Subject: Solar field rover for our crop trials

Hello,

Our research station walks its trial plots by hand to photograph plants and log soil data. We want a solar-powered wheeled field rover platform to do this, under remote or computer control. We need two a year. It is a premium research machine: reliability comes before cost, but we do look at the price.

It carries 25 kg of instruments on its deck, with their centre of gravity within 300 mm of the middle. We often add and move small sensors on the frame. A camera must look down the row from at least 1.4 m up.

The ground is rough soil and grass, with slopes up to 15° and kerbs of 100 mm at the farm tracks. We need at least 3.5 km/h. At the row's end it must turn on the spot within a 2 m circle. Between the wheels, a strip 300 mm wide and 240 mm high must stay clear for the crop when it drives straight.

On level ground it may be 1.6 m long and 1.2 m wide with the wheels at any angle, and 1.9 m high. Unladen it may weigh 160 kg, the limit of our trailer ramp.

One charge must last 3.5 hours at an average draw of 250 W, from a 24 V class supply. A clear summer day should give back at least one hour of running.

It works outdoors in dust and rain, to IP54, at up to 40 °C. People work beside it, so emergency stops must be in reach from the front and both sides, and must brake the rover even if its computer hangs. Our technician must be able to change a wheel in the field with hand tools.

Regards,
Trials manager

The designer's answer:

**What the field asks of each wheel**

My mass budget is 130 kg, but the pieces add up to nearer 145 kg. I size for 145 + 25 = 170 kg, or 1,668 N.

- Slope: 1,668 × sin 15° = 432 N, plus about 10 % rolling drag in soil (161 N), makes 593 N.
- Kerb: a 330 mm tyre at a 100 mm edge has a lever of √(165² − 65²) = 152 mm.
- Sideways: half the weight as side force, shared equally by the two sides.

**Six wheels that share the load**

| Choice | Taken | Alternative | Why it loses |
|---|---|---|---|
| Wheels | six, on rockers and bogies | four | 417 N × 0.152 m = 63 N m to lift one wheel over the kerb, against 42 peak, so the others must push hard; on six the front wheel needs 44 N m and a lighter push, shared by four wheels |
| Turning | four steered corners | skid steering | dragging the corners sideways on soil takes 0.6 × 278 N × 2.16 m = 360 N m, or 980 N of drive at the wheels; rated pull is 655 N, and it tears the soil |
| Levelling the deck | bar and two links | geared cross shaft on the rocker axis | the batteries hang there |
| Frame | slotted profile, screwed | welded tube | sensors could not be moved freely |

The axles lie at −525, −65 and +555 mm from the rocker axis, and the bogie pivot at −295. The front wheel carries 295/850 = 35 % of its side and each bogie wheel 33 %, about 278 N each. The bogie's ±20° lets its two wheels differ by 460 × sin 20° = 157 mm.

**The price of a high bogie pivot**

The beam passes over the tyres, so the pivot stands 545 mm high over a half span of 230 mm. A pull above 230/545 = 0.42 of the bogie's load lifts one of its wheels until the buffer meets. A lower pivot would need a cranked beam in the 130 mm between the tyres. The other wheel, driven and braked too, keeps its grip, but a full stop on concrete can pull as much as the tyres grip, about 0.8 × 2 × 278 = 445 N, against 0.42 × 2 × 278 = 234 N. The lift stays open: tipping in a stop down 15° must be worked out, and a weaker brake or lower pivot drawn if it fails.

**Drive inside the wheel**

A 200 W motor and 81:1 planetary gearbox lie on the axle, the 52 mm gearbox inside a spindle of 53 mm bore. The hub runs on two 6814 bearings 86 mm apart, so the gearbox carries torque only.

- Needed on the slope: 593 × 0.165 / 6 = 16.3 N m a wheel. Given: 18 rated, 42 peak.
- Speed: 70 rpm gives 4.4 km/h.
- Brake: 0.6 × 81 = 49 N m, or 295 N at each tyre.
- Key: 49 N m / 7 mm / (23 × 2 mm) = 152 MPa on its flank, so the drive cap is 7075.

The loosest hub seat grips a full-size 90 mm ring by 0.013 mm. Aluminium outgrows steel by that much about 13 °C above room temperature, so retaining compound holds the outer rings.

**Steering above the tyre**

The kingpin stands 5 mm from the tyre's middle plane. Turning at rest on concrete, with 36 mm taken as the footprint's mean radius, needs about 0.8 × 278 N × 0.036 m = 8 N m; the 100:1 strain wave actuator gives 12 rated and 30 peak. A sliding-disc coupling keeps bending out of it.

Braking puts 295 N × 0.40 m = 118 N m on the kingpin's lower taper bearing. At the cross hole higher up, the weakest section, that leaves about 65 N m and 92 MPa, roughly doubled at the hole's edge; tempered 420 steel yields at 500 or more. A kerb's blow must still be worked out.

**Holding the rockers upright**

A side force of 417 N at the ground acts 747 mm below the rocker axis: 311 N m. Two 6004 bearings 106 mm apart take it as 2.9 kN each. That is why each rocker hangs between two rails. Taken as a beam held only at the bearers 620 mm apart, a rail sees 3.1 kN × 620/4 = 480 N m, about 102 MPa.

The differential carries only the deck's pitching. Placed 300 mm off centre, the payload alone puts 245 × 0.3 × 3 / 2 / 0.10 = 1.1 kN on each link in a threefold jolt.

**Pieces for two rovers a year**

At this number moulds and dies do not pay, so nearly every shape comes from profile, sheet or bar. The rims need a simple spinning mandrel.

| Pieces | Material | Process, and what it asks |
|---|---|---|
| Deck frame | 6063 profile, light | sawn, drilled; square ends |
| Rocker bars, legs, bogie beams | 6063 profile, three faces closed | sawn, drilled; closed for twist |
| Blocks, cheeks, carriers, fork | 6061 | milled, mostly in two set-ups |
| Hubs, spindles, nose plates, sleeves, drive caps | 6061; drive caps 7075 | turned; a spindle's seats in one chucking |
| Shafts, pins, kingpins | stainless 420 | turned |
| Rocker plates, differential bar | 6061 plate | laser-cut, bores reamed |
| Rim halves | 5052 | spun, then milled |
| Electronics box, battery tray | 5052, 2 mm | laser-cut, folded |
| Bushes, coupling discs | phosphor bronze | turned |
| Mast; camera head | steel tube; PA12 | sawn; sintered |

Bought: tyres, gearmotors, actuators, brakes, bearings, seals, solar panel, batteries and the electrical units.

**Power, stops and leads**

Two 12.8 V, 40 Ah batteries in series hold 1,024 Wh, and 3.5 h at 250 W takes 875. They must be a type sold for series use. A 100 W panel over about five full-sun hours, less a fifth for losses, returns 400 Wh.

Three stop buttons in series break two channels. One drops the contactor. The other is the only feed of the brake coils and gate drivers, so all six brakes fall by wire, without the computer.

Leads run down the rockers, tied on, with loops at the joints. The battery mains hang in long loops so that the tray can be lowered; the lowest reaches down to about 266 mm.

**Building and servicing it**

1. Slide in the slot nuts and screw the deck together.
2. Build hubs, gearmotors and steering units on the bench, then bogies and rockers.
3. Lift each side into the deck; screw on the pillow blocks and stop ties.
4. Hang the differential and trim its links until the deck is level.
5. Hang the electronics box, hook on the battery tray, fit the mast and the stop buttons.
6. Lay the cables, fit the panel, close the box from below.

Four M6 screws free a wheel with its tyre still inflated. The battery tray lifts 8 mm and slides 20 mm off its loosened screws.

**Check against the brief**

| Target | Verdict |
|---|---|
| 25 kg payload | met: 102 MPa in the rail, about 170 at yield; it must rest on the panel's frame or the rails, not the glass |
| Movable sensors | met: open slots in the deck frame |
| Camera at 1.4 m | met: 1,615 mm |
| 15° slope | not shown: 593 N of 655 N rated, on a guessed drag; the soil's drag must be measured |
| 100 mm kerb | open: 44 N m tops the 42 peak; the push from behind must be worked out, then tested |
| 3.5 km/h | met: 4.4 |
| Turn within 2 m | met: 1.68 m, over the deck's front corners |
| Crop strip 300 × 240 mm | width met: 393 mm between motor shafts; height open: about 266 mm under the cable loop, which can sag as tyres sink, so it needs a clip |
| 1.6 × 1.2 × 1.9 m | met: at most 1.46 × 1.08 × 1.66 |
| 160 kg | not shown: about 145 kg on estimate, under a tenth to spare; to be weighed before release |
| 3.5 h at 250 W | met by calculation with new batteries, using 85 % of the charge; replace them before 15 % is lost |
| One hour from the sun | about 1.6 h expected unshaded; open under the payload; to be tested |
| 24 V class | met: 25.6 V |
| IP54, 40 °C | to be tested |
| Emergency stops | reach met: front and both sides; braking without the computer met by wire; tipping in a stop down 15° open, as above |
| Wheel change by hand | met: four M6 screws, a hex key and a jack |
| Remote or computer control | computer and radio drawn; hand-held remote and software aren't in the model yet |
| Cost | not costed |

Trade-offs and open points:

- The bogie can lift a wheel, as above.
- A kerb met askew may push a front wheel round against the actuator's 30 N m. Whether the gear survives and steers back must be worked out, then tested.
- The payload shades part of the panel, and one covered cell can choke its string. I must ask the station for the instruments' size; they may have to stand clear of the cells.
- Some M8 screws bear on little metal: those at the rail ends, on a thin strip over a slot, take 6 N m, and those of the stop ties, which pull on the rails' hollow lips, 8 N m, against 18 elsewhere. The assembly sheet must say so.

design.py (build123d, millimetres) builds the pieces and their assembly, and ends with product, the parts list, where each made piece names the folder of its shop programs. Part 1 of 4:

FILE: design.py
"""Solar field rover: six driven wheels on a rocker-bogie suspension, the four corner wheels steered.

x to the right, y forward, z up; the origin lies on the floor under the rocker axis.
"""

from functools import cache
from math import atan, atan2, cos, degrees, hypot, radians, sin, sqrt

from build123d import *


# Threads and their holes
PITCH = {3: 0.5, 4: 0.7, 5: 0.8, 6: 1, 8: 1.25}
CORE = {3: 2.5, 4: 3.3, 5: 4.2, 6: 5, 8: 6.8}
CLEAR = {3: 3.4, 4: 4.5, 5: 5.5, 6: 6.6, 8: 9}
COUNTERBORE = {4: (8, 4.5), 5: (9.5, 5.5), 6: (11, 6.5), 8: (14, 8.5)}
CLINCH_HOLE, LID_STANDOFF, STUD_D = 6.4, (7.1, 6), 5  # for a self-clinching M5 nut; a self-clinching M4 standoff; a self-clinching M5 stud
LEAD_IN, SEAT_TIGHT, HUB_TIGHT, JOURNAL_PLAY = 0.5, 0.02, 0.025, 0.015  # housings and hubs N7; shafts g6, for their inner rings stand still under the load
DOWEL_D, DOWEL_IN, DOWEL_PLAY, SHORT_DOWEL, LONG_DOWEL = 6, 10, 0.05, 16, 28  # pressed into one piece, a slip fit in the other
END_WASHER_T, HEAVY_WASHER_T = 2, 4

# Slotted profile 45 x 45, slot 10, core 10, for M8 slot nuts. The deck has the light section; the suspension the heavy one, closed on three faces
PROFILE, PROFILE_R, PROFILE_WALL, CORE_D = 45, 3, 1.5, 10
HALF = PROFILE / 2
SLOT_W, SLOT_LIP, SLOT_ROOM, SLOT_SIDE, SLOT_FLOOR, SLOT_DEPTH = 10, 6, 20, 11, 13, 14.5
CLOSED_WALL, CORNER_BORE_AT = 2, 16
END_THREAD, CORE_INSERT = 22, (12, 1.5, 15)  # depth of M8 threads in ends; the insert that gives a core its M8 thread: diameter, pitch, length
BRIDGE_PIN = (8.5, 30)  # a spring pin that centres a bridge on its screw: bore and length

# Axes
SIDE_X, SCRUB = 362.5, 5
REAR_Y, MIDDLE_Y, FRONT_Y = -525, -65, 555
BOGIE_Y, BOGIE_Z = (REAR_Y + MIDDLE_Y) / 2, 545
ROCKER_Z = 747
ROCKER_RANGE, BOGIE_RANGE, STEER_RANGE = 12, 20, 95  # with rocker and bogie both on their buffers, the rear motor cap stays under the deck
PAYLOAD = 25  # kg on the deck

# Deck
DECK_W, DECK_L, DECK_TOP = 885, 1300, 820
DECK_Z, DECK_UNDER = DECK_TOP - HALF, DECK_TOP - PROFILE
INNER_X, OUTER_X, CROSS_Y = 296, DECK_W / 2 - HALF, DECK_L / 2 - HALF
RAIL_L, BEARER_L, RAIL_GAP = DECK_L - 2 * PROFILE, 2 * INNER_X - PROFILE, OUTER_X - INNER_X - PROFILE
STRIP_L, STRIP_W, STRIP_T = 150, 22, 3
CORNER_T, CORNER_EDGE = 4, 19
CORNER_HOLES = [(0, 60), (47, 0), (86, 0)]  # inward from where the outer rail meets the cross member
PANEL_W, PANEL_L, PANEL_H, PANEL_LIP = 540, 1200, 35, 10
CELL, CELL_GAP, CELL_COLUMNS, CELL_ROWS = 125, 3, 4, 9
LAMINATE_Z, LAMINATE_T, JUNCTION_Y = 29, 4, 490
BRACKET_Y, BRACKET, BRACKET_T, INSERT_X, INSERT = 460, 40, 3, 255, (10, 10)
SHEET_T = BEND_R = 2
BEND_OUT = SHEET_T + BEND_R
SEAM = 0.5

# Wheel: 13 x 5.00-6 tyre on a 6 inch rim. Heights count outward from the tyre's middle plane.
TYRE_D, TYRE_W, TYRE_WALL, CROWN_R, SHOULDER, BULGE_R = 330, 127, 6, 150, 54, 122
AXLE_Z = TYRE_D / 2
TREAD_ROWS, TREAD_DEPTH, TREAD_PITCH, LUG_W, LUG_L, LUG_SWEEP = 48, 5, 30, 26, 14, 4
BEAD_D, BEAD_W, RIM_D, RIM_T, RIM_R = 152, 84, 178, 3, 6
RIM_PCD, RIM_BOLT_ROOM = 122, 10
VALVE_D, VALVE_NECK, VALVE_R, VALVE_TIP, VALVE_NOTCH = 7.7, 5, 66, 58, 12  # bent Schrader valve, whose tip stands clear of rim and drive cap
HUB_D, HUB_IN, HUB_OUT = 100, -88, 34
HUB_FLANGE_D, HUB_FLANGE_T, HUB_PILOT_D, HUB_BORE = 136, 10, 108, 84
HUB_BEARING, HUB_BEARING_AT, HUB_SEAL = (70, 90, 10), (-66, 20), (75, 90, 8)  # 6814
HUB_SHIM, SPINDLE_RELIEF, SLEEVE_PLAY, SLEEVE_COLLAR = (74, 0.5), 69.5, 0.2, (83.5, 3)
PLUG_AT = -50
SPINDLE_D, SPINDLE_BORE, SPINDLE_RECESS, SPINDLE_PCD = HUB_SEAL[0], 53, 3, 64
SPINDLE_END = HUB_BEARING_AT[1] + HUB_BEARING[2]
SPINDLE_SHOULDER = HUB_BEARING_AT[0] - HUB_SHIM[1]
HUB_SHOULDERS = HUB_BEARING_AT[0] + HUB_BEARING[2], HUB_BEARING_AT[1]
RELIEF_ENDS = HUB_SHOULDERS[0] + 2, HUB_SHOULDERS[1] - 2
NOSE_T, NOSE_SPIGOT, NOSE_PCD, NOSE_BORE = 8, 3, 61.5, 27
DRIVE_CAP_T, DRIVE_CAP_PCD, DRIVE_CAP_ROOM, DRIVE_BOSS_D, DRIVE_BOSS_END = 8, 99, (80, 40), 30, 62
DRIVE_NECK_D, DRIVE_NECK_END = 25, HUB_OUT - 3
MOTOR_D, MOTOR_BACK, MOTOR_FRONT, STUB_D, STUB_END = 50, -143, -38, 4, -171
ENCODER_L, ENCODER_PCD, ENCODER_SUNK, TERMINAL = 14, 38, 6.5, (16, 28, 16)
TERMINAL_R, TERMINAL_AT, RELEASE_LEVER = 30, MOTOR_BACK + 11, (22, 10, 3)
PLUGS = {8: (10, 6, 28), 12: (16, 8, 28), 16: (20, 8, 34)}  # round plugs by their thread: diameter, length of thread, length
GEARBOX_D, GEARBOX_FACE, GEARBOX_PILOT, GEARBOX_PCD = 52, SPINDLE_END - NOSE_SPIGOT, (32, 3), 40
OUTPUT_D, KEY_W, KEY_L, KEY_AT, KEY_SUNK, KEYWAY_TO = 14, 5, 28, 46.5, 3, 9.3  # DIN 6885 key 5 x 5
WHEEL_RATIO, STEER_RATIO = 81, 100

# Carrier
CARRIER_T, CARRIER_W, CARRIER_Z, CARRIER_OUT = 15, 120, 368, 41
CARRIER_TOP = CARRIER_Z + CARRIER_T
LEG_FACE = -90  # outward from the tyre's middle plane
LEG_X = LEG_FACE + SCRUB  # the same face, from the kingpin
LEG_H, LEG_SCREW_Y, CLIP_AT = CARRIER_Z - AXLE_Z, 46, (0, 130)
GUSSET, GUSSET_L, GUSSET_LAND, GUSSET_HOLE_AT, GUSSET_TOP_Y, GUSSET_LEG_Y = 44, 112, 2, 16, 20, 34
STOP_R, STOP_PIN_D, STOP_PIN_L, STOP_PIN_IN, STOP_GROOVE, STOP_ANGLE = 35, 6, 16, 9, (7, 6), 99
STOP_OPENING, STOP_DRAINS, LEG_DOWEL_Y = 25, (-40, 0, 40), 20  # degrees of the groove that are open at each end; its drain holes

# Steering unit
BLOCK_W, BLOCK_L, BLOCK_H, BLOCK_Z = 55, 80, 54, 388
FACE_PITCH, SETTING_D, SETTING_MOUTH = 34, 8, 13
SIDE_SCREWS = [(y, z) for y in (-32, 32) for z in (408, 424)]
SETTING_Z, POST_SPIGOT = 416, 6
KINGPIN_BEARING, CUP_W, KINGPIN_SEAL, BLOCK_LAND_D = (25, 47, 15), 11.5, (30, 47, 5), 40  # 32005
LOWER_CONE_Z, UPPER_CONE_Z = 394, 441
KINGPIN_FLANGE, KINGPIN_PCD, KINGPIN_PILOT = (58, 8), 46, KINGPIN_SEAL[0]
DUST_CAP_D, DUST_CAP_H, LOCKNUT_H, THREAD_TOP, KINGPIN_PITCH = 54, 4, 9, 455, 1.5  # M25 x 1.5
DUST_RING, DUST_RING_GAP = (48, 2), 1.6  # O-ring between dust cap and block
TONGUE_W, TONGUE_D, TONGUE_H, DISC_D, DISC_H, DISC_SLOT, TONGUE_PLAY = 8, 22, 6.5, 36, 15, 6, 0.05
DISC_Z = THREAD_TOP + TONGUE_H - DISC_SLOT
COUPLING_D, COUPLING_T, COUPLING_PCD, COUPLING_PILOT = 42, 6, 30, (12, 2)
CHEEK_T, CHEEK_Z, CHEEK_TOP = 15, 385, 479
CHEEK_TAIL, CHEEK_CLIP_Z = 16, 454
SHIM_T, SHIM_L, BOLT_PITCH, BOLT_END = (BLOCK_W - PROFILE) / 2, 85, 60, 15
UNIT_W = BLOCK_W + 2 * CHEEK_T
MOTOR_PLATE_T, GEAR_D, GEAR_H, GEAR_Z, GEAR_PCD, OUTPUT_FLANGE = 12, 62, 26, 483, 54, (40, 6)
STATOR_D, STATOR_H, STEER_ENCODER = 60, 20, (30, 6)
POST_X, POST_Y, POST_D, POST_H = (UNIT_W - CHEEK_T) / 2, 30, 9, 22
CAP_Z, CAP_H, CAP_BORE, CAP_LID_T = CHEEK_TOP + MOTOR_PLATE_T + POST_H, 23, 64, 3
CAP_NOSE, CAP_POCKET, CAP_NOTCH, SOCKET_Z, SOCKET_WALL, SOCKET_FLANGE = 62, (36, 20), 16, 12, 8, 4  # room for the actuator's leads, and their socket
SWITCH_L, SWITCH_TIP = 42, 13.5

# Bogie
BEAM_GAP = BLOCK_L / 2 + 2
BEAM_L, BEAM_Z = MIDDLE_Y - REAR_Y - 2 * BEAM_GAP, CHEEK_TOP - HALF
BOGIE_BLOCK_W, BOGIE_BACK, BOGIE_FRONT, BOGIE_CROWN, BOGIE_BOLT_Y = 42, -32, 42, 26, 20
BEAM_PLATE, BOGIE_DOWEL_Y = (70, 40, 10), (-10, 34)
PIN_D, PIN_PLAY, PIN_HEAD, PIN_PROUD, PIN_SET_L = 16, 0.07, (24, 3), 0.3, 16
BUSH_D, BUSH_TIGHT, BUSH_L, BUSH_FLANGE = 22, 0.05, 16.5, (30, 1.5)
BUFFER_L, BOGIE_BUFFER_D, BUFFER_PIN_D, BUFFER_R, BUFFER_ANGLE, BUFFER_GRIP = 44, 18, 10, 38, -10, 0.97
FORK_W, FORK_GAP, FORK_WEB, FORK_LIP, FORK_HALF = 75, PROFILE + 0.2, 15, 8, 24
FORK_FRONT, FORK_UNDER, FORK_CORNER = 52, -25, 6

# Rocker. Its two profiles meet at a right angle above the pivot.
SLOPE, APEX_Z = 45, 900
C, S = cos(radians(SLOPE)), sin(radians(SLOPE))
BAR_DOWN, BAR_UP = 415, 130
LEG_DOWN = 642.5
BAR_L, ROCKER_LEG_L = BAR_DOWN + BAR_UP, LEG_DOWN - HALF
BAR_BOLTS, LEG_BOLTS = (-35, 45, 230), (55, 230)  # down from the apex
CHEEK_BOLTS = (LEG_DOWN - BOLT_END, LEG_DOWN - BOLT_END - BOLT_PITCH)
ROCKER_PLATE_T, PLATE_EDGE, PLATE_WINDOW, LUG_R = 5, 20, (56, 68), 16
ROCKER_HALF = HALF + ROCKER_PLATE_T
SHAFT_D, SHAFT_PLAY, SHAFT_COLLAR, ROCKER_HUB_D, SHAFT_SHORT = 22, 0.03, 26, 50, 0.8
ROCKER_BEARING = (20, 42, 12)  # 6004-2RS
PILLOW_W, PILLOW_L, PILLOW_R, PILLOW_FOOT, PILLOW_SCREW_Y, PILLOW_BORE = 30, 104, 27, 12, 41, 36
PILLOW_DOWEL_Y = 21
INNER_FACE, OUTER_FACE = INNER_X + PILLOW_W / 2, OUTER_X - PILLOW_W / 2
TIE_D, ROCKER_BUFFER_D = 30, 40
LEAN = radians(SLOPE - ROCKER_RANGE)
TIE_Y = ((APEX_Z - ROCKER_Z) * C + HALF + ROCKER_BUFFER_D / 2 - (DECK_Z - ROCKER_Z) * cos(LEAN)) / sin(LEAN)
BOND_AT, BOND_PITCH, BOND_T = 350, 18, 1.5

# Differential
LEVER_Y, LEVER_DROP, DIFF_Y, DIFF_Z = 26, 97, 398, 750
BALL_W, BALL_SPACER_L, SPACER_TIP, SPACER_FOOT, SPACER_HOLE = 12, 16, 13, (20, 6), 8.2
LINK_X = SIDE_X - ROCKER_HALF - BALL_SPACER_L - BALL_W / 2
LEVER_Z = ROCKER_Z - LEVER_DROP
LINK_SPAN, LINK_SLOPE = hypot(DIFF_Y - LEVER_Y, DIFF_Z - LEVER_Z), degrees(atan2(DIFF_Z - LEVER_Z, DIFF_Y - LEVER_Y))
LINK_D, LINK_L, ROD_END_L = 14, 330, 42
DIFF_L, DIFF_T, DIFF_WAIST, DIFF_TIP = 2 * (LINK_X - BALL_W / 2 - BALL_SPACER_L), 20, 56, 20
DIFF_COLLAR_D, DIFF_PLAY, DIFF_SPIGOT, DIFF_RANGE = 36, 0.2, (20, 8), 3.9
PIVOT_PLATE_T, PIVOT_SCREW_X, PIVOT_PLATE_EDGE, COUNTERSINK_D = 10, 45, 18, 18
DIFF_DROP = DECK_UNDER - DIFF_Z + DIFF_T / 2 + BUSH_FLANGE[1]

# Electronics box
BOX_W, BOX_TOP, BOX_UNDER = 345, 751, 533
BOX_L, BOX_Y = 400, -435
BOX_RIM_Z, BOX_RIM_H, BOX_RIM_PLAY, BOX_OPENING = 552, 17, 0.2, (305, 360)
BOX_H = BOX_TOP - BOX_RIM_Z - BEND_OUT
LID_W, LID_L = (size + 2 * SHEET_T + BOX_RIM_PLAY for size in (BOX_W, BOX_L))
GASKET_T, GASKET_GAP, LID_NOTCH = 6, LID_STANDOFF[1] - SHEET_T, (7, 6)
LID_TOP = BOX_RIM_Z - GASKET_GAP
LID_SCREWS = [(x, y) for x in (-161, 161) for y in (-160, 0, 160)] + [(0, -188.5), (0, 188.5)]
HANGER_X, HANGER_Y, HANGER_D, PLATE_DROP = 120, 125, 20, 10
PLATE_W, PLATE_L, PLATE_T = 290, 345, 4
PLATE_Z = BOX_TOP - SHEET_T - PLATE_DROP - PLATE_T
CONNECTOR_W, CONNECTOR_H, CONNECTOR_AT, CONNECTOR_SCREWS = 177, 65, (-56, 696), (167, 50)
CONNECTOR_WINDOW, CONNECTOR_MIDDLE_SCREWS = (154, 36), 55
DSUB_AT = [(-40, 7), (40, 7), (-40, -13), (40, -13)]
DSUB_FLANGE, DSUB_SHELL, DSUB_SCREWS, HOOD_L = (69.4, 12.6, 3), (55, 8, 6), 63.5, 38  # D-sub, shell size C
JACK_POST, PLUG_T, COVER_T, BOOT = (4.75, 5), 10, 8, (11, 7, 12)
TYPE_PLATE, TYPE_PLATE_AT = (89, 24, 0.5), (107, 596)
ENTRY, ENTRY_WINDOW, ENTRY_SCREWS, ENTRY_PITCH, ENTRY_HOLE = (112, 44, 8), (84, 34), 98, 16, 7.2
ENTRY_Y, ENTRY_Z, VENT_AT, VENT_HOLE = -400, 608, (110, 610), 12.2
BOARD_L, BOARD_W, BOARD_T, BOARD_EDGE, BOARD_HOLE, BUS_PEG = 130, 90, 1.6, 5, 3.2, (3, 40.3)
TERMINALS = {"supply": -46, "wheel": -29, "steering": -11, "encoder": 7, "hall": 22, "home": 34, "bus": 47}  # along the board's edge
STACK_X, STACK_Y, STANDOFF_H = 98, 38, 25
UNIT_TAB, UNIT_FOOT = 12, 3
UNITS = {  # width, length, height; x and y on the mounting plate, turn
    "Fuse block": (50, 100, 35, 0, 35, 0),
    "Contactor": (55, 60, 62, -55, 138, 90),
    "Converter": (55, 70, 30, 52, 138, 90),
    "Computer": (100, 75, 38, -58, -80, 0),
    "Charge controller": (100, 105, 40, 55, -100, 0),
    "Precharge module": (35, 38, 22, -29, -152, 90),
    "Satellite receiver": (35, 50, 18, -100, -152, 90),
    "Inertial sensor": (24, 30, 14, -128, -70, 0),
    "Radio": (28, 45, 18, 126, -72, 0),
}

# Battery
TRAY_W, TRAY_Z = 515, 589
TRAY_L, TRAY_H = 174, 150
BATTERY, BATTERY_POLE = (197, 165, 170), (16, 8, 70)
STRAP_X, STRAP_W, STRAP_T, STRAP_END, STRAP_SCREWS = 218, 30, 3, 15, (680, 720)
BATTERY_BEARER_Y = TRAY_L / 2 - HALF
HOOK_DROP, HOOK_SLIDE = 8, 20  # the tray is lifted and slid so far to come off its screws
BATTERY_TOP = TRAY_Z + SHEET_T + BATTERY[2]
PAD, PAD_SQUEEZED, CLAMP, CLAMP_Y, BATTERY_POST_D = (100, 20, 6), 4, (428, 20, 12), 30, 16
BATTERY_POST_X, BATTERY_POST_L = BATTERY[0] + 0.5 + BATTERY_POST_D / 2, BATTERY[2] + PAD_SQUEEZED
TRAY_UNITS = {"Main fuse": (30, 70, 28, 145, 712), "Battery isolator": (60, 60, 40, 135, 640)}  # on the rear wall: height, length, depth; x and z
MAIN_CLIP_AT, MAIN_D = (-175, 670), 7
CHOPPER, CHOPPER_SCREW_X = (300, 40, 20), 135
BRIDGE_Y = -BOX_Y - HANGER_Y  # here a bearer runs on to the outer rails, and holds the rockers upright
BEARER_YS = (BOX_Y - HANGER_Y, -BRIDGE_Y, -BATTERY_BEARER_Y, BATTERY_BEARER_Y, BRIDGE_Y, DIFF_Y)
PLAIN_BEARER_YS = [y for y in BEARER_YS if abs(y) != BRIDGE_Y]

# Mast
MAST_D, MAST_WALL, MAST_HOLE = 16, 2, 12
GROMMET_L = PROFILE + 8
FOOT_L, FOOT_W, FOOT_H, FOOT_SCREW_X, FOOT_SET_Z = 76, 36, 30, 27, (8, 22)
HEAD_W, HEAD_H, HEAD_Z, HEAD_WALL = 125, 85, 1557, 2.5
HEAD_L, HEAD_SOCKET, HEAD_BOSS = 56, 28, 8
MAST_L = HEAD_Z + HEAD_SOCKET - DECK_TOP
CAMERA, CAMERA_Z, CAMERA_SCREW_X, LENS_X, LENS_D = (112, 26, 26), 58, 50, 42, 16
ANTENNA_AT, ANTENNA_D, ANTENNA_H = (26, -12), 10, 18
PATCH, PATCH_X = (45, 45, 10), -15

# Stop buttons, under the front member and both outer rails, and the key switch
STOP_X, SIDE_STOP_Y, HOUSING, HOUSING_SCREW_X, HOUSING_GLAND, BUTTON_H = 135, -130, (110, 40, 42), 44, (14, 14), 30

# Cable ties: where they sit on the rocker bar and leg (down from the apex), the beam and the inner rail
TIE_BAR, TIE_LEG, TIE_BEAM, TIE_RAIL_Y, BUNDLE_D = 324, (370, 470), 55, -279, 24

# ---------------------------------------------------------------- features

UP, DOWN = (Align.CENTER, Align.CENTER, Align.MIN), (Align.CENTER, Align.CENTER, Align.MAX)
CUT = Mode.SUBTRACT
X, Y, Z = Vector(1, 0, 0), Vector(0, 1, 0), Vector(0, 0, 1)


def facing(origin, way, x_dir=None):
    """A place at origin whose z points along way."""
    return Plane(origin=origin, x_dir=x_dir, z_dir=way).location


def ring(pcd, z=0, way=Z, count=4, start=45):
    """Places on a bolt circle."""
    turns = [radians(start + 360 * k / count) for k in range(count)]
    return [facing((pcd / 2 * cos(a), pcd / 2 * sin(a), z), way) for a in turns]


def corners(w, l, z=0, way=Z):
    return [facing((x, y, z), way) for x in (-w / 2, w / 2) for y in (-l / 2, l / 2)]


def barrel(d, z0, z1, mode=Mode.ADD):
    with Locations((0, 0, z0)):
        Cylinder(d / 2, z1 - z0, align=UP, mode=mode)


def bore(d, z0, z1):
    barrel(d, z0, z1, CUT)


def slab(w, l, z0, z1, mode=Mode.ADD):
    with Locations((0, 0, z0)):
        Box(w, l, z1 - z0, align=UP, mode=mode)


def drilled(d, depth, *places):
    with Locations(*places):
        Cylinder(d / 2, depth, align=DOWN, mode=CUT)


def tapped(d, depth, *places):
    """A blind thread, with its core hole three pitches deeper."""
    drilled(d, depth, *places)
    drilled(CORE[d], depth + 3 * PITCH[d], *places)


def counterbored(d, depth, *places):
    drilled(CLEAR[d], depth, *places)
    drilled(*COUNTERBORE[d], *places)


def lead_in(builder, *rims, size=LEAD_IN):
    """Chamfers the round edges about z that are given as (diameter, height)."""
    circles = builder.edges().filter_by(GeomType.CIRCLE)
    chamfer([e for e in circles if any(abs(2 * e.radius - d) + (e.arc_center - Z * z).length < 1e-4 for d, z in rims)], size)


def round_corners(sketch, points, radius):
    fillet([v for v in sketch.vertices() if any(hypot(v.X - x, v.Y - y) < 1e-6 for x, y in points)], radius)


def rounded_plate(w, l, t, r):
    with BuildSketch() as outline:
        RectangleRounded(w, l, r)
    extrude(outline.sketch, t)


def hexagon(flats, z0, z1, mode=Mode.ADD):
    with BuildSketch(Plane.XY.offset(z0)) as section:
        RegularPolygon(flats / 2, 6, major_radius=False)
    extrude(section.sketch, z1 - z0, mode=mode)


def revolved(*points):
    with BuildSketch(Plane.XZ) as section:
        Polygon(*points, align=None)
    revolve(section.sketch, Axis.Z)


def sleeve(d, hole, length):
    with BuildPart() as piece:
        barrel(d, 0, length)
        bore(hole, 0, length)
    return piece.part


def folded_tray(w, l, h):
    """A sheet with four flanges bent up. The end flanges (at +-y) cover the edges of the side flanges."""
    for plane, span, run, reach in ((Plane.XZ, w, l, l - 2 * (SHEET_T + SEAM)), (Plane.YZ, l, w, w)):
        with BuildSketch(plane) as channel:
            with Locations((0, h)):
                RectangleRounded(span, 2 * h, BEND_OUT)
                RectangleRounded(span - 2 * SHEET_T, 2 * (h - SHEET_T), BEND_R, mode=CUT)
                Rectangle(span, h, align=(Align.CENTER, Align.MIN), mode=CUT)
        extrude(channel.sketch, run / 2 - BEND_OUT, both=True)
        with BuildSketch(plane) as wings:
            with Locations(*[(side * (span - SHEET_T) / 2, h) for side in (-1, 1)]):
                Rectangle(SHEET_T, h - BEND_OUT - SHEET_T, align=(Align.CENTER, Align.MAX))
        extrude(wings.sketch, reach / 2, both=True)


def window(w, h, depth, *places):
    """A cut-out with rounded corners, sunk from each place."""
    for place in places:
        with BuildSketch(Plane(place)) as opening:
            RectangleRounded(w, h, 2)
        extrude(opening.sketch, -depth, mode=CUT)


# ---------------------------------------------------------------- slotted profiles, along z


def slotted_section():
    slot = [(SLOT_W / 2, 0), (SLOT_W / 2, SLOT_LIP), (SLOT_ROOM / 2, SLOT_LIP), (SLOT_ROOM / 2, SLOT_SIDE), (SLOT_FLOOR / 2, SLOT_DEPTH)]
    with BuildSketch() as section:
        RectangleRounded(PROFILE, PROFILE, PROFILE_R)
        with PolarLocations(HALF, 4):
            Polygon(*[(-depth, y) for y, depth in slot], *[(-depth, -y) for y, depth in slot[::-1]], align=None, mode=CUT)
        Circle(CORE_D / 2, mode=CUT)
    return section.sketch


def light_section():
    lip, room, under, skin = SLOT_W / 2 + PROFILE_WALL, SLOT_ROOM / 2 + PROFILE_WALL, HALF - SLOT_LIP + PROFILE_WALL, HALF - PROFILE_WALL
    with BuildSketch() as hollow:
        Polygon((room, room), (under, room), (under, lip), (skin, lip), (skin, skin), (lip, skin), (lip, under), (room, under), align=None)
        round_corners(hollow, [(skin, skin)], PROFILE_R - PROFILE_WALL)
    with BuildSketch() as section:
        add(slotted_section())
        with PolarLocations(0, 4):
            add(hollow.sketch, mode=CUT)
    return section.sketch


def closed_section():
    """Only the slot toward -y is open, which makes it eight times as stiff in torsion as the light one."""
    with BuildSketch() as section:
        add(slotted_section())
        with PolarLocations(HALF - CLOSED_WALL / 2, 3, angular_range=270):
            Rectangle(CLOSED_WALL, SLOT_W)
        with GridLocations(2 * CORNER_BORE_AT, 2 * CORNER_BORE_AT, 2, 2):
            Circle(CORE[8] / 2, mode=CUT)
    return section.sketch


def profile(length, section=light_section):
    extrude(section(), length)


def bolt_holes(way, *heights, d=CLEAR[8]):
    drilled(d, PROFILE, *[facing(way * HALF + Z * z, way) for z in heights])


def seated_holes(way, *heights):
    """For cap screws whose heads pass the slot's lips and seat on the core."""
    bolt_holes(way, *heights)
    drilled(COUNTERBORE[8][0], SLOT_DEPTH, *[facing(way * HALF + Z * z, way) for z in heights])


def tapped_ends(length):
    """For the core inserts."""
    d, pitch, insert = CORE_INSERT
    for diameter, depth in ((d, insert + 2 * pitch), (d - pitch, insert + 5 * pitch)):
        drilled(diameter, depth, facing((0, 0, 0), -Z), Pos(0, 0, length))


def dowel_seats(*places):
    """Blind holes that a dowel is pressed into."""
    drilled(DOWEL_D - SEAT_TIGHT, DOWEL_IN, *places)


def dowel_holes(depth, *places):
    drilled(DOWEL_D + DOWEL_PLAY, depth, *places)


def pillow_dowel_holes():
    """Through the core, so that one rail serves on either side."""
    dowel_holes(PROFILE, *[facing((0, HALF, RAIL_L / 2 + y), Y) for y in (-PILLOW_DOWEL_Y, PILLOW_DOWEL_Y)])


def make_cross_member():
    with BuildPart() as piece:
        profile(DECK_W)
        bolt_holes(X, *[DECK_W / 2 + side * x for side in (-1, 1) for x in (INNER_X, OUTER_X)])
        bolt_holes(Y, DECK_W / 2, d=MAST_HOLE)  # way for the mast's cables
    return piece.part


def make_outer_rail():
    """x points outward."""
    with BuildPart() as piece:
        profile(RAIL_L)
        tapped_ends(RAIL_L)
        seated_holes(X, *[RAIL_L / 2 + y for y in (-BRIDGE_Y, -TIE_Y, TIE_Y, BRIDGE_Y)])
        pillow_dowel_holes()
    return piece.part


def make_inner_rail():
    """x points outward."""
    with BuildPart() as piece:
        profile(RAIL_L)
        tapped_ends(RAIL_L)
        seated_holes(-X, RAIL_L / 2 - TIE_Y, RAIL_L / 2 + TIE_Y)
        seated_holes(X, *[RAIL_L / 2 + y for y in PLAIN_BEARER_YS])
        bolt_holes(X, RAIL_L / 2 - BRIDGE_Y, RAIL_L / 2 + BRIDGE_Y)
        pillow_dowel_holes()
    return piece.part


def make_rail_bridge():
    with BuildPart() as piece:
        profile(RAIL_GAP)
    return piece.part


def make_bearer():
    with BuildPart() as piece:
        profile(BEARER_L)
        tapped_ends(BEARER_L)
    return piece.part


def make_rocker_bar():
    with BuildPart() as piece:
        profile(BAR_L, closed_section)
        bolt_holes(X, *[BAR_DOWN - down for down in BAR_BOLTS])
        drilled(8, END_THREAD, *corners(2 * CORNER_BORE_AT, 2 * CORNER_BORE_AT, 0, -Z))
    return piece.part


def make_rocker_leg():
    with BuildPart() as piece:
        profile(ROCKER_LEG_L, closed_section)
        bolt_holes(X, *[down - HALF for down in LEG_BOLTS + CHEEK_BOLTS])
    return piece.part


def make_bogie_beam():
    with BuildPart() as piece:
        profile(BEAM_L, closed_section)
        bolt_holes(X, BOLT_END, BOLT_END + BOLT_PITCH, BEAM_L - BOLT_END - BOLT_PITCH, BEAM_L - BOLT_END)
        bolt_holes(Y, BEAM_L / 2 - BOGIE_BOLT_Y, BEAM_L / 2 + BOGIE_BOLT_Y)
        dowel_holes(HALF, *[facing((0, -HALF, BEAM_L / 2 + y), -Y) for y in BOGIE_DOWEL_Y])
    return piece.part


# ---------------------------------------------------------------- deck fittings


def make_end_strip():
    with BuildPart() as piece:
        rounded_plate(STRIP_L, STRIP_W, STRIP_T, 1.5)
        drilled(CLEAR[8], STRIP_T, *[(side * (OUTER_X - INNER_X) / 2, 0, STRIP_T) for side in (-1, 1)])
    return piece.part


def make_corner_plate():
    near, wide, long = -CORNER_EDGE, CORNER_HOLES[-1][0] + CORNER_EDGE, CORNER_HOLES[0][1] + CORNER_EDGE
    with BuildPart() as piece:
        with BuildSketch() as outline:
            Polygon((near, near), (wide, near), (wide, CORNER_EDGE), (CORNER_EDGE, long), (near, long), align=None)
            fillet(outline.vertices(), 4)
        extrude(amount=CORNER_T)
        drilled(CLEAR[8], CORNER_T, *[(x, y, CORNER_T) for x, y in CORNER_HOLES])
    return piece.part


PANEL_SCREW = facing((INNER_X - HALF - INSERT_X, BRACKET_T, 0), Y)
RAIL_SCREW = facing((BRACKET_T, HALF, 0), X, Z)


def make_panel_bracket():
    """An angle along z: the leg along x lies under the panel's frame, the other on the inner rail."""
    with BuildPart() as piece:
        with BuildSketch():
            Rectangle(BRACKET, BRACKET_T, align=Align.MIN)
            Rectangle(BRACKET_T, BRACKET, align=Align.MIN)
        extrude(amount=BRACKET / 2, both=True)
        drilled(CLEAR[6], BRACKET_T, PANEL_SCREW)
        drilled(CLEAR[8], BRACKET_T, RAIL_SCREW)
    return piece.part


# ---------------------------------------------------------------- wheel: z points outward along the axle, x down

RIM_BOLTS, NOSE_SCREWS, DRIVE_CAP_SCREWS = dict(count=6, start=30), dict(count=8, start=22.5), dict(count=6, start=0)


def make_hub():
    """The outer rings are pressed in with anaerobic retaining compound, which keeps them from creeping when the aluminium is warm."""
    seat, flange = HUB_BEARING[1] - HUB_TIGHT, -RIM_T - HUB_FLANGE_T
    with BuildPart() as piece:
        barrel(HUB_D, HUB_IN, flange)
        barrel(HUB_FLANGE_D, flange, -RIM_T)
        barrel(HUB_PILOT_D - 0.1, -RIM_T, HUB_OUT)
        bore(HUB_BORE, HUB_IN, HUB_OUT)
        bore(seat, HUB_IN, HUB_SHOULDERS[0])
        bore(seat, HUB_SHOULDERS[1], HUB_OUT)
        lead_in(piece, (HUB_D, HUB_IN), (seat, HUB_IN), (seat, HUB_OUT), (HUB_PILOT_D - 0.1, HUB_OUT), (HUB_FLANGE_D, flange), (HUB_FLANGE_D, -RIM_T))
        drilled(6, HUB_FLANGE_T, *ring(RIM_PCD, -RIM_T))
        drilled(RIM_BOLT_ROOM, HUB_FLANGE_T, *ring(RIM_PCD, -RIM_T, **RIM_BOLTS))
        tapped(4, 10, *ring(DRIVE_CAP_PCD, HUB_OUT, **DRIVE_CAP_SCREWS))
        drilled(6, HUB_D - HUB_BORE, facing((-HUB_D / 2, 0, PLUG_AT), -X))
    return piece.part


def make_spindle():
    """The hub's inner rings slide onto their seats by hand."""
    foot, seat, (near, far) = LEG_FACE - SPINDLE_RECESS, HUB_BEARING[0] - JOURNAL_PLAY, RELIEF_ENDS
    with BuildPart() as piece:
        barrel(SPINDLE_D - 0.05, foot, SPINDLE_SHOULDER)
        barrel(seat, SPINDLE_SHOULDER, SPINDLE_END)
        with BuildPart(mode=CUT):
            revolved((seat / 2, near), (seat / 2, far), (SPINDLE_RELIEF / 2, far - 1), (SPINDLE_RELIEF / 2, near + 1))
        bore(SPINDLE_BORE, foot, SPINDLE_END)
        lead_in(piece, (SPINDLE_D - 0.05, foot), (SPINDLE_D - 0.05, SPINDLE_SHOULDER), (seat, SPINDLE_END), (SPINDLE_BORE, foot), (SPINDLE_BORE, SPINDLE_END))
        tapped(6, 15, *ring(SPINDLE_PCD, foot, -Z))
        tapped(4, 10, *ring(NOSE_PCD, SPINDLE_END, **NOSE_SCREWS))
    return piece.part


def make_hub_sleeve():
    """Lies between the inner rings, so that the nose plate's screws load no ball. The collar keeps it in line while the hub is off the spindle."""
    (near, far), (collar, width) = HUB_SHOULDERS, SLEEVE_COLLAR
    with BuildPart() as piece:
        barrel(HUB_SHIM[0], near, far)
        barrel(collar, (near + far - width) / 2, (near + far + width) / 2)
        bore(HUB_BEARING[0] + SLEEVE_PLAY, near, far)
        lead_in(piece, *[(HUB_BEARING[0] + SLEEVE_PLAY, z) for z in HUB_SHOULDERS])
    return piece.part


def make_hub_shim():
    """Laminated, and peeled at assembly until the nose plate clamps the inner rings and their sleeve as it seats."""
    return sleeve(HUB_SHIM[0], HUB_BEARING[0] + SLEEVE_PLAY, HUB_SHIM[1])


def make_nose_plate():
    """Closes the spindle: it holds the outer bearing and carries the gearbox."""
    top = SPINDLE_END + NOSE_T
    with BuildPart() as piece:
        barrel(SPINDLE_BORE - 0.05, GEARBOX_FACE, SPINDLE_END)
        barrel(SPINDLE_D, SPINDLE_END, top)
        bore(NOSE_BORE, GEARBOX_FACE, top)
        bore(GEARBOX_PILOT[0], GEARBOX_FACE, GEARBOX_FACE + GEARBOX_PILOT[1] + 0.5)
        lead_in(piece, (SPINDLE_BORE - 0.05, GEARBOX_FACE), (SPINDLE_D, top), (GEARBOX_PILOT[0], GEARBOX_FACE), size=0.3)
        counterbored(4, NOSE_T, *ring(NOSE_PCD, top, **NOSE_SCREWS))
        counterbored(5, NOSE_T + NOSE_SPIGOT, *ring(GEARBOX_PCD, top))
    return piece.part


KEY_SCREW = facing((DRIVE_BOSS_D / 2, 0, KEY_AT + 4), X)


def make_drive_cap():
    """Takes the gearbox's torque from its key to the hub. It goes on with flange sealant, which also fills the keyway's mouth."""
    spigot, top, (room_d, room_top) = HUB_BEARING[1] - 0.1, HUB_OUT + DRIVE_CAP_T, DRIVE_CAP_ROOM
    with BuildPart() as piece:
        barrel(spigot, HUB_OUT - 3, HUB_OUT)
        barrel(HUB_PILOT_D - 1, HUB_OUT, top)
        barrel(room_d + 8, top, room_top + 4)
        barrel(DRIVE_BOSS_D, top, DRIVE_BOSS_END)
        bore(room_d, HUB_OUT - 3, room_top)
        barrel(DRIVE_NECK_D, DRIVE_NECK_END, room_top)
        bore(OUTPUT_D, DRIVE_NECK_END, DRIVE_BOSS_END)
        lead_in(piece, (spigot, HUB_OUT - 3), (HUB_PILOT_D - 1, top), (DRIVE_BOSS_D, DRIVE_BOSS_END), (OUTPUT_D, DRIVE_NECK_END))
        with Locations((KEYWAY_TO / 2, 0)):
            slab(KEYWAY_TO, KEY_W, DRIVE_NECK_END, DRIVE_BOSS_END, CUT)
        drilled(CLEAR[4], DRIVE_CAP_T, *ring(DRIVE_CAP_PCD, top, **DRIVE_CAP_SCREWS))
        drilled(4, DRIVE_BOSS_D / 2 - OUTPUT_D / 2, KEY_SCREW)
    return piece.part


def make_rim_half():
    """Two of these, bolted back to back, make the rim, so that a wheel comes off inflated. The notch passes the valve."""
    seat, lip, wide = BEAD_D / 2, RIM_D / 2, BEAD_W / 2
    tight, easy = [(seat - RIM_T, RIM_T), (seat, wide)], [(seat, 0), (seat - RIM_T, wide + RIM_T)]
    with BuildPart() as piece:
        with BuildSketch(Plane.XZ) as section:
            Polygon((HUB_PILOT_D / 2, 0), easy[0], tight[1], (lip, wide), (lip, wide + RIM_T), easy[1], tight[0], (HUB_PILOT_D / 2, RIM_T), align=None)
            round_corners(section, tight, RIM_R)
            round_corners(section, easy, RIM_R + RIM_T)
        revolve(axis=Axis.Z)
        drilled(CLEAR[6], RIM_T, *ring(RIM_PCD, RIM_T))
        drilled(CLEAR[5], RIM_T, *ring(RIM_PCD, RIM_T, **RIM_BOLTS))
        with BuildSketch():
            SlotCenterPoint((seat, 0), (VALVE_R, 0), VALVE_NOTCH)
        extrude(amount=RIM_T + RIM_R, mode=CUT)
    return piece.part


def carcass(inset):
    """The tyre's section under the tread, so much further in."""
    bead, heel, middle = BEAD_W / 2 - inset, RIM_D / 2 + 1, TYRE_D / 2 - CROWN_R
    span = (SHOULDER - inset / 2, SHOULDER * 2 / 3, SHOULDER * 2 / 5)
    crown = [(middle + sqrt((CROWN_R - TREAD_DEPTH - inset) ** 2 - z**2), z) for z in (*span, *[-z for z in span[::-1]])]
    with BuildSketch(Plane.XZ) as section:
        with BuildLine():
            Polyline(*crown)
            Polyline((heel, bead), (BEAD_D / 2 + RIM_R, bead), (BEAD_D / 2, bead - RIM_R), (BEAD_D / 2, RIM_R - bead), (BEAD_D / 2 + RIM_R, -bead), (heel, -bead))
            for side, shoulder in ((1, crown[0]), (-1, crown[-1])):
                ThreePointArc((heel, side * bead), (BULGE_R, side * (TYRE_W / 2 - inset)), shoulder)
        make_face()
    return section.sketch


def make_tyre():
    """Staggered rows of chevron lugs on a crowned carcass."""
    front, back, side, lugs = (LUG_L - LUG_SWEEP) / 2, -(LUG_L + LUG_SWEEP) / 2, LUG_W / 2, []
    for row, count in enumerate((4, 5)):
        grooves = [max(1 - SHOULDER, min(SHOULDER - 1, TREAD_PITCH * (k - count / 2))) for k in range(count + 1)]
        crown = [(TYRE_D / 2 - CROWN_R + sqrt(CROWN_R**2 - max(0, z**2 - (TREAD_PITCH / 2) ** 2)), z) for z in grooves]
        with BuildPart() as lug_row:
            revolved(*crown, *[(r - TREAD_DEPTH - 3, z) for r, z in crown[::-1]])
            with BuildSketch(Plane.YZ.offset(-BULGE_R)):
                with GridLocations(0, TREAD_PITCH, 1, count):
                    Polygon((back, 0), (back + LUG_SWEEP, -side), (front + LUG_SWEEP, -side), (front, 0), (front + LUG_SWEEP, side), (back + LUG_SWEEP, side), align=None)
            extrude(amount=-TYRE_D / 2, mode=Mode.INTERSECT)
        lugs += [lug.rotate(Axis.Z, 360 * (k + row + 0.5) / TREAD_ROWS) for k in range(0, TREAD_ROWS, 2) for lug in lug_row.solids()]
    with BuildPart() as piece:
        revolve(carcass(0) - carcass(TYRE_WALL), Axis.Z)
        add(lugs, clean=False)
    return piece.part


def make_inner_tube():
    with BuildPart() as piece:
        revolve(carcass(TYRE_WALL), Axis.Z)
        with BuildPart(mode=CUT):
            revolve(carcass(TYRE_WALL + 1), Axis.Z)
            bore(BEAD_D + 2, -TYRE_W, TYRE_W)
        with Locations(facing((VALVE_R, 0, 0), X)):
            barrel(VALVE_NECK, 0, BEAD_D / 2 - VALVE_R + 0.5)
        with Locations((VALVE_R, 0)):
            barrel(VALVE_D, -2.8, VALVE_TIP)
    return piece.part


MOTOR_SOCKET = facing((-TERMINAL_R, TERMINAL[1] / 2, TERMINAL_AT), Y, Z)
BRAKE_SOCKET = facing((0, MOTOR_D / 2 + 1, MOTOR_BACK - ENCODER_L / 2 + 1), Y, Z)


def make_wheel_motor():
    with BuildPart() as piece:
        barrel(MOTOR_D, MOTOR_BACK, MOTOR_FRONT)
        bore(33, MOTOR_BACK + 10, MOTOR_FRONT - 8)
        bore(8.1, MOTOR_BACK, MOTOR_FRONT)
        with Locations((-TERMINAL_R, 0, TERMINAL_AT)):
            Box(*TERMINAL)
        drilled(12, PLUGS[12][1] + 1, MOTOR_SOCKET)
        drilled(3, 7, *ring(ENCODER_PCD, MOTOR_BACK, -Z, 2, 90))
    return piece.part


def make_wheel_rotor():
    """Armature with its shaft, the rear stub and the gearbox's sun pinion."""
    with BuildPart() as piece:
        barrel(STUB_D, STUB_END, MOTOR_BACK + 1)
        barrel(8, MOTOR_BACK + 1, MOTOR_FRONT + 1)
        barrel(32, MOTOR_BACK + 11, MOTOR_FRONT - 9)
        barrel(11, MOTOR_FRONT + 1, MOTOR_FRONT + 12)
    return piece.part


def make_wheel_gearbox():
    with BuildPart() as piece:
        barrel(GEARBOX_D, MOTOR_FRONT, GEARBOX_FACE)
        barrel(GEARBOX_PILOT[0] - 0.03, GEARBOX_FACE, GEARBOX_FACE + GEARBOX_PILOT[1])
        bore(42, MOTOR_FRONT, GEARBOX_FACE - 14)
        bore(OUTPUT_D + 0.1, MOTOR_FRONT, GEARBOX_FACE + GEARBOX_PILOT[1])
        drilled(5, 10, *ring(GEARBOX_PCD, GEARBOX_FACE))
    return piece.part


def key_body(mode, tight=0):
    with BuildSketch(Plane((OUTPUT_D / 2 - KEY_SUNK, 0, KEY_AT), Z, X)) as outline:
        SlotOverall(KEY_L, KEY_W - tight)
    extrude(outline.sketch, KEY_W, mode=mode)


def make_wheel_output():
    """The planet carriers and the output shaft."""
    with BuildPart() as piece:
        barrel(41, MOTOR_FRONT + 2, GEARBOX_FACE - 14.5)
        bore(11.4, MOTOR_FRONT, MOTOR_FRONT + 12.5)
        barrel(OUTPUT_D - 0.02, 0, DRIVE_BOSS_END)
        key_body(CUT, SEAT_TIGHT)
    return piece.part


def make_key():
    with BuildPart() as piece:
        key_body(Mode.ADD)
    return piece.part


def make_motor_end():
    """The can of the brake and its encoder, on the back of a wheel motor."""
    # The release lever latches when it is pulled, so that a dead rover can be pushed; it is drawn at rest, as part of the can
    end, (reach, wide, thick) = MOTOR_BACK - ENCODER_L, RELEASE_LEVER
    with BuildPart() as piece:
        barrel(MOTOR_D, end, MOTOR_BACK)
        lead_in(piece, (MOTOR_D, end), size=2)
        barrel(14, end - 2, end)
        with BuildSketch(Plane.XY.offset(end + ENCODER_L / 2 - thick / 2)):
            with Locations((0, -MOTOR_D / 2)):
                SlotOverall(2 * reach, wide, rotation=90)
        extrude(amount=thick)
        with Locations(BRAKE_SOCKET):
            barrel(PLUGS[8][0], -3, 0)
            barrel(8, 0, PLUGS[8][1])
        bore(STUB_D + 0.2, end - 2, MOTOR_BACK)
        drilled(CLEAR[3], ENCODER_L, *ring(ENCODER_PCD, end, -Z, 2, 90))
        drilled(6, ENCODER_SUNK, *ring(ENCODER_PCD, end, -Z, 2, 90))
    return piece.part


# ---------------------------------------------------------------- carrier

LEG_SCREWS = [(LEG_X - CARRIER_T / 2, y) for y in (-LEG_SCREW_Y, LEG_SCREW_Y)]
GUSSET_SCREWS = [(LEG_X + GUSSET_HOLE_AT, y) for y in (-GUSSET_TOP_Y, GUSSET_TOP_Y)]
LEG_DOWELS = [(LEG_X - CARRIER_T / 2, y) for y in (-LEG_DOWEL_Y, LEG_DOWEL_Y)]
CLOCK_DOWEL = (0, -KINGPIN_PCD / 2)  # it clocks the kingpin, or the middle post, to the carrier


def make_carrier_leg():
    """The axle passes through the origin; y is up and z = 0 the inboard face."""
    with BuildPart() as piece:
        with BuildSketch():
            Circle(CARRIER_W / 2)
            Rectangle(CARRIER_W, LEG_H, align=(Align.CENTER, Align.MIN))
        extrude(amount=CARRIER_T)
        bore(SPINDLE_BORE, 0, CARRIER_T)
        bore(SPINDLE_D, CARRIER_T - SPINDLE_RECESS, CARRIER_T)
        lead_in(piece, (SPINDLE_D, CARRIER_T))
        drilled(CLEAR[6], CARRIER_T, *ring(SPINDLE_PCD, CARRIER_T))
        counterbored(6, CARRIER_T, *[facing((x, LEG_H - GUSSET_HOLE_AT, 0), -Z) for x in (-GUSSET_LEG_Y, GUSSET_LEG_Y)])
        tapped(6, 14, *[facing((y, LEG_H, CARRIER_T / 2), Y) for _, y in LEG_SCREWS])
        dowel_seats(*[facing((y, LEG_H, CARRIER_T / 2), Y) for _, y in LEG_DOWELS])
        tapped(4, 8, facing((*CLIP_AT, 0), -Z))
    return piece.part


def stop_groove(start=-STOP_ANGLE, end=STOP_ANGLE, width=STOP_GROOVE[0]):
    with BuildSketch() as groove:
        SlotArc(Edge.make_circle(STOP_R, start_angle=180 + start, end_angle=180 + end), width)
    return groove.sketch


STOP_OPENINGS = [(start, start + STOP_OPENING, CLEAR[6]) for start in (-STOP_ANGLE, STOP_ANGLE - STOP_OPENING)]


def make_carrier_top():
    """The kingpin passes through the origin; x points outward. The groove takes the stop pin, which sweeps dirt and water out through its floor."""
    with BuildPart() as piece:
        with BuildSketch():
            with Locations((CARRIER_OUT, 0)):
                Rectangle(CARRIER_OUT - LEG_X + CARRIER_T, CARRIER_W, align=(Align.MAX, Align.CENTER))
        extrude(amount=CARRIER_T)
        bore(KINGPIN_PILOT, 0, CARRIER_T)
        lead_in(piece, (KINGPIN_PILOT, 0), (KINGPIN_PILOT, CARRIER_T))
        counterbored(6, CARRIER_T, *ring(KINGPIN_PCD, CARRIER_T), *[(x, y, CARRIER_T) for x, y in LEG_SCREWS + GUSSET_SCREWS])
        extrude(Pos(0, 0, CARRIER_T) * stop_groove(), STOP_GROOVE[1], dir=-Z, mode=CUT)
        for opening in STOP_OPENINGS:
            extrude(stop_groove(*opening), CARRIER_T, dir=Z, mode=CUT)
        drilled(CLEAR[6], CARRIER_T, *[Rot(0, 0, angle) * Pos(-STOP_R, 0, CARRIER_T) for angle in STOP_DRAINS])
        drilled(DOWEL_D - SEAT_TIGHT, CARRIER_T, (*CLOCK_DOWEL, CARRIER_T))
        dowel_holes(CARRIER_T, *[(x, y, CARRIER_T) for x, y in LEG_DOWELS])
    return piece.part


def make_gusset():
    """A prism along z; x lies along the carrier's top and y down its leg."""
    with BuildPart() as piece:
        with BuildSketch():
            Polygon((0, 0), (GUSSET, 0), (GUSSET, GUSSET_LAND), (GUSSET_LAND, GUSSET), (0, GUSSET), align=None)
        extrude(amount=GUSSET_L / 2, both=True)
        tapped(6, 14, *[facing((GUSSET_HOLE_AT, 0, z), -Y) for z in (-GUSSET_TOP_Y, GUSSET_TOP_Y)])
        tapped(6, 14, *[facing((0, GUSSET_HOLE_AT, z), -X) for z in (-GUSSET_LEG_Y, GUSSET_LEG_Y)])
    return piece.part


# ---------------------------------------------------------------- steering unit: z along the kingpin, +y toward the beam or leg


def make_kingpin():
    """z = 0 is the face of the flange. Both cones slide on, and the locknut sets them. The cross hole marks straight ahead."""
    shoulder, top, seat = LOWER_CONE_Z - CARRIER_Z, THREAD_TOP - CARRIER_Z, KINGPIN_BEARING[0] - JOURNAL_PLAY
    with BuildPart() as piece:
        barrel(KINGPIN_FLANGE[0], -KINGPIN_FLANGE[1], 0)
        barrel(KINGPIN_PILOT - 0.03, 0, shoulder)
        barrel(seat, shoulder, top)
        barrel(TONGUE_D, top, top + TONGUE_H)
        lead_in(piece, (KINGPIN_FLANGE[0], -KINGPIN_FLANGE[1]), (KINGPIN_PILOT - 0.03, shoulder), (TONGUE_D, top + TONGUE_H))
        lead_in(piece, (seat, top), size=1)
        tongue_flats(top, top + TONGUE_H, X)
        drilled(6, KINGPIN_FLANGE[1], *ring(KINGPIN_PCD))
        dowel_holes(KINGPIN_FLANGE[1], CLOCK_DOWEL)
        drilled(SETTING_D, seat, facing((0, seat / 2, SETTING_Z - CARRIER_Z), Y))
    return piece.part

def tongue_flats(z0, z1, across):
    with Locations(*[across * side * ((TONGUE_W - TONGUE_PLAY + TONGUE_D) / 2) for side in (-1, 1)]):
        slab(TONGUE_D, TONGUE_D, z0, z1, CUT)


def cheek_threads(base):
    tapped(6, 12, *[facing((side * BLOCK_W / 2, y, z - base), X * side) for side in (-1, 1) for y, z in SIDE_SCREWS])


def make_kingpin_block():
    seat, width, level = KINGPIN_BEARING[1] - SEAT_TIGHT, KINGPIN_BEARING[2], SETTING_Z - BLOCK_Z
    front = facing((0, -BLOCK_L / 2, level), -Y, X)
    with BuildPart() as piece:
        slab(BLOCK_W, BLOCK_L, 0, BLOCK_H)
        bore(BLOCK_LAND_D, 0, BLOCK_H)
        bore(seat, 0, LOWER_CONE_Z + width - BLOCK_Z)
        bore(seat, UPPER_CONE_Z - width - BLOCK_Z, BLOCK_H)
        lead_in(piece, (seat, 0), (seat, BLOCK_H))
        cheek_threads(BLOCK_Z)
        tapped(6, 10, *[front * spot for spot in corners(FACE_PITCH, FACE_PITCH)])  # for a bumper or a sensor
        with Locations(front):
            CounterSinkHole(SETTING_D / 2, SETTING_MOUTH / 2, BLOCK_L, 90)  # setting pin from outside; M8 x 1 for the home switch behind
    return piece.part


def make_middle_post():
    top, spigot = BLOCK_Z + BLOCK_H - CARRIER_TOP, POST_SPIGOT
    with BuildPart() as piece:
        slab(BLOCK_W, BLOCK_L, 0, top)
        barrel(KINGPIN_PILOT - 0.05, -spigot, 0)
        bore(BLOCK_LAND_D + 4, 22, top)
        bore(20, -spigot, top)
        lead_in(piece, (KINGPIN_PILOT - 0.05, -spigot))
        cheek_threads(CARRIER_TOP)
        tapped(6, 12, *ring(KINGPIN_PCD, 0, -Z))
        dowel_holes(DOWEL_IN, facing((*CLOCK_DOWEL, 0), -Z))
    return piece.part


def make_dust_cap():
    """z = 0 lies on the upper cone. The step holds a greased O-ring, which the brim presses on the block."""
    block = BLOCK_Z + BLOCK_H - UPPER_CONE_Z
    with BuildPart() as piece:
        barrel(33, 0, DUST_CAP_H)
        barrel(DUST_RING[0], block + 0.5, DUST_CAP_H)
        barrel(DUST_CAP_D, block + DUST_RING_GAP, DUST_CAP_H)
        bore(KINGPIN_BEARING[0] + 0.2, 0, DUST_CAP_H)
    return piece.part


def make_coupling_disc():
    """The sliding disc of an Oldham coupling: two slots at right angles."""
    with BuildPart() as piece:
        barrel(DISC_D, 0, DISC_H)
        lead_in(piece, (DISC_D, 0), (DISC_D, DISC_H))
        slab(TONGUE_W, DISC_D, 0, DISC_SLOT, CUT)
        slab(DISC_D, TONGUE_W, DISC_H - DISC_SLOT, DISC_H, CUT)
    return piece.part


def make_coupling_hub():
    """z = 0 lies on the gear's output flange."""
    tip = -COUPLING_T - DISC_SLOT
    with BuildPart() as piece:
        barrel(COUPLING_PILOT[0] - 0.03, 0, COUPLING_PILOT[1])
        barrel(COUPLING_D, -COUPLING_T, 0)
        barrel(TONGUE_D, tip, -COUPLING_T)
        lead_in(piece, (COUPLING_PILOT[0] - 0.03, COUPLING_PILOT[1]), (TONGUE_D, tip))
        tongue_flats(tip, -COUPLING_T, Y)
        counterbored(4, COUPLING_T, *ring(COUPLING_PCD, -COUPLING_T, -Z))
    return piece.part


def make_motor_plate():
    seat = GEAR_Z - CHEEK_TOP
    with BuildPart() as piece:
        slab(UNIT_W, BLOCK_L, 0, MOTOR_PLATE_T)
        bore(COUPLING_D + 2, 0, seat)
        bore(GEAR_D, seat, MOTOR_PLATE_T)
        lead_in(piece, (GEAR_D, MOTOR_PLATE_T))
        drilled(CLEAR[4], seat, *ring(GEAR_PCD, seat))
        drilled(CLEAR[5], MOTOR_PLATE_T, *corners(2 * POST_X, 2 * POST_Y, MOTOR_PLATE_T))
    return piece.part


def make_cap_post():
    return sleeve(POST_D, CLEAR[5], POST_H)


CAP_SOCKET = facing((0, CAP_NOSE, SOCKET_Z), Y, X)


def cap_blank(height):
    with BuildSketch() as outline:
        with Locations((0, (CAP_NOSE - BLOCK_L / 2) / 2)):
            RectangleRounded(UNIT_W, CAP_NOSE + BLOCK_L / 2, 6)
    extrude(outline.sketch, height)
    drilled(CLEAR[5], height, *corners(2 * POST_X, 2 * POST_Y, height))


def cap_pocket():
    with BuildSketch() as pocket:
        with Locations((0, CAP_NOSE - SOCKET_WALL)):
            RectangleRounded(*[CAP_POCKET[0]] * 2, 7, align=(Align.CENTER, Align.MAX))
    return pocket.sketch


def make_motor_cap():
    """The notch passes the actuator's leads as the cap goes on; they are joined to the socket in the pocket, before the lid."""
    with BuildPart() as piece:
        cap_blank(CAP_H)
        bore(CAP_BORE, 0, CAP_H)
        extrude(Pos(0, 0, CAP_H) * cap_pocket(), CAP_POCKET[1], dir=-Z, mode=CUT)
        drilled(CAP_NOTCH, CAP_H, (0, CAP_BORE / 2, CAP_H))
        drilled(16, SOCKET_WALL + 1, CAP_SOCKET)  # M16 x 1.5
    return piece.part


def make_cap_lid():
    with BuildPart() as piece:
        cap_blank(CAP_LID_T)
    return piece.part


def make_steering_gear():
    """Housing and circular spline of the strain wave gear; z = 0 is its seat."""
    with BuildPart() as piece:
        barrel(GEAR_D - 0.03, 0, GEAR_H)
        bore(OUTPUT_FLANGE[0] + 0.2, 0, GEAR_H)
        bore(46, 2, GEAR_H)
        drilled(4, 10, *ring(GEAR_PCD, 0, -Z))
    return piece.part


def make_steering_output():
    """Output flange, its bearing ring and the flexspline."""
    flange, drop = OUTPUT_FLANGE
    with BuildPart() as piece:
        barrel(flange, -drop, 2.1)
        barrel(45.9, 2.1, GEAR_H - 1)
        bore(44, 10, GEAR_H)
        bore(COUPLING_PILOT[0], -drop, COUPLING_PILOT[1] + 1 - drop)
        drilled(4, 10, *ring(COUPLING_PCD, -drop, -Z))
    return piece.part


def make_wave_generator():
    with BuildPart() as piece:
        barrel(43.8, GEAR_H - 9, GEAR_H - 2)
        bore(8, 0, GEAR_H)
    return piece.part


def make_steering_rotor():
    with BuildPart() as piece:
        barrel(8, GEAR_H - 9, GEAR_H + STATOR_H + 3)
        barrel(36, GEAR_H + 2, GEAR_H + STATOR_H - 4)
    return piece.part


def make_steering_stator():
    with BuildPart() as piece:
        barrel(STATOR_D, GEAR_H, GEAR_H + STATOR_H)
        bore(36.8, GEAR_H, GEAR_H + STATOR_H - 3)
        bore(8.1, GEAR_H, GEAR_H + STATOR_H)
    return piece.part


def make_steering_encoder():
    base = GEAR_H + STATOR_H
    with BuildPart() as piece:
        barrel(STEER_ENCODER[0], base, base + STEER_ENCODER[1])
        bore(9, base, base + 4)
    return piece.part


def cheek(outline, bolts):
    """x runs from the kingpin toward the beam or leg, y up from the lower edge."""
    with BuildPart() as piece:
        with BuildSketch() as side:
            Polygon(*[(x, z - CHEEK_Z) for x, z in outline], align=None)
            fillet([v for v in side.vertices() if v.X > 0], 9)
        extrude(amount=CHEEK_T)
        drilled(CLEAR[6], CHEEK_T, *[(x, z - CHEEK_Z, CHEEK_T) for x, z in SIDE_SCREWS])
        drilled(CLEAR[8], CHEEK_T, *[(x, z - CHEEK_Z, CHEEK_T) for x, z in bolts])
        drilled(4, CHEEK_T, (0, CHEEK_CLIP_Z - CHEEK_Z, CHEEK_T))
        tapped(5, 12, *[facing((x, CHEEK_TOP - CHEEK_Z, CHEEK_T / 2), Y) for x in (-POST_Y, POST_Y)])
        drilled(STOP_PIN_D - SEAT_TIGHT, STOP_PIN_IN, facing((0, 0, CHEEK_T / 2), -Y))
    return piece.part


def on_leg(down, aside=0):
    """A point of the rocker leg, so far down from the apex: how far behind the front kingpin, and how high."""
    return FRONT_Y - down * C - aside * S, APEX_Z - down * S + aside * C


BEAM_BOLTS = [(BEAM_GAP + BOLT_END + k * BOLT_PITCH, BEAM_Z) for k in (0, 1)]
FOOT_BOLTS = [on_leg(down) for down in CHEEK_BOLTS]


def make_beam_cheek():
    end, tail, under = BLOCK_L / 2, BEAM_BOLTS[1][0] + CHEEK_TAIL, BEAM_Z - HALF
    return cheek([(-end, CHEEK_Z), (end + 4, CHEEK_Z), (end + 4 + under - CHEEK_Z, under), (tail, under), (tail, CHEEK_TOP), (-end, CHEEK_TOP)], BEAM_BOLTS)


def make_leg_cheek():
    end, tail = BLOCK_L / 2, CHEEK_BOLTS[1] - CHEEK_TAIL
    low, high = on_leg(tail, -HALF), on_leg(tail, HALF)
    return cheek([(-end, CHEEK_Z), (low[0] - low[1] + CHEEK_Z, CHEEK_Z), low, high, (high[0] - high[1] + CHEEK_TOP, CHEEK_TOP), (-end, CHEEK_TOP)], FOOT_BOLTS)


def make_cheek_shim():
    with BuildPart() as piece:
        rounded_plate(SHIM_L, PROFILE - 2, SHIM_T, 5)
        drilled(CLEAR[8], SHIM_T, (-BOLT_PITCH / 2, 0, SHIM_T), (BOLT_PITCH / 2, 0, SHIM_T))
    return piece.part


# ---------------------------------------------------------------- bogie pivot

BUFFER_AT = (BUFFER_R * cos(radians(BUFFER_ANGLE)), BUFFER_R * sin(radians(BUFFER_ANGLE)))
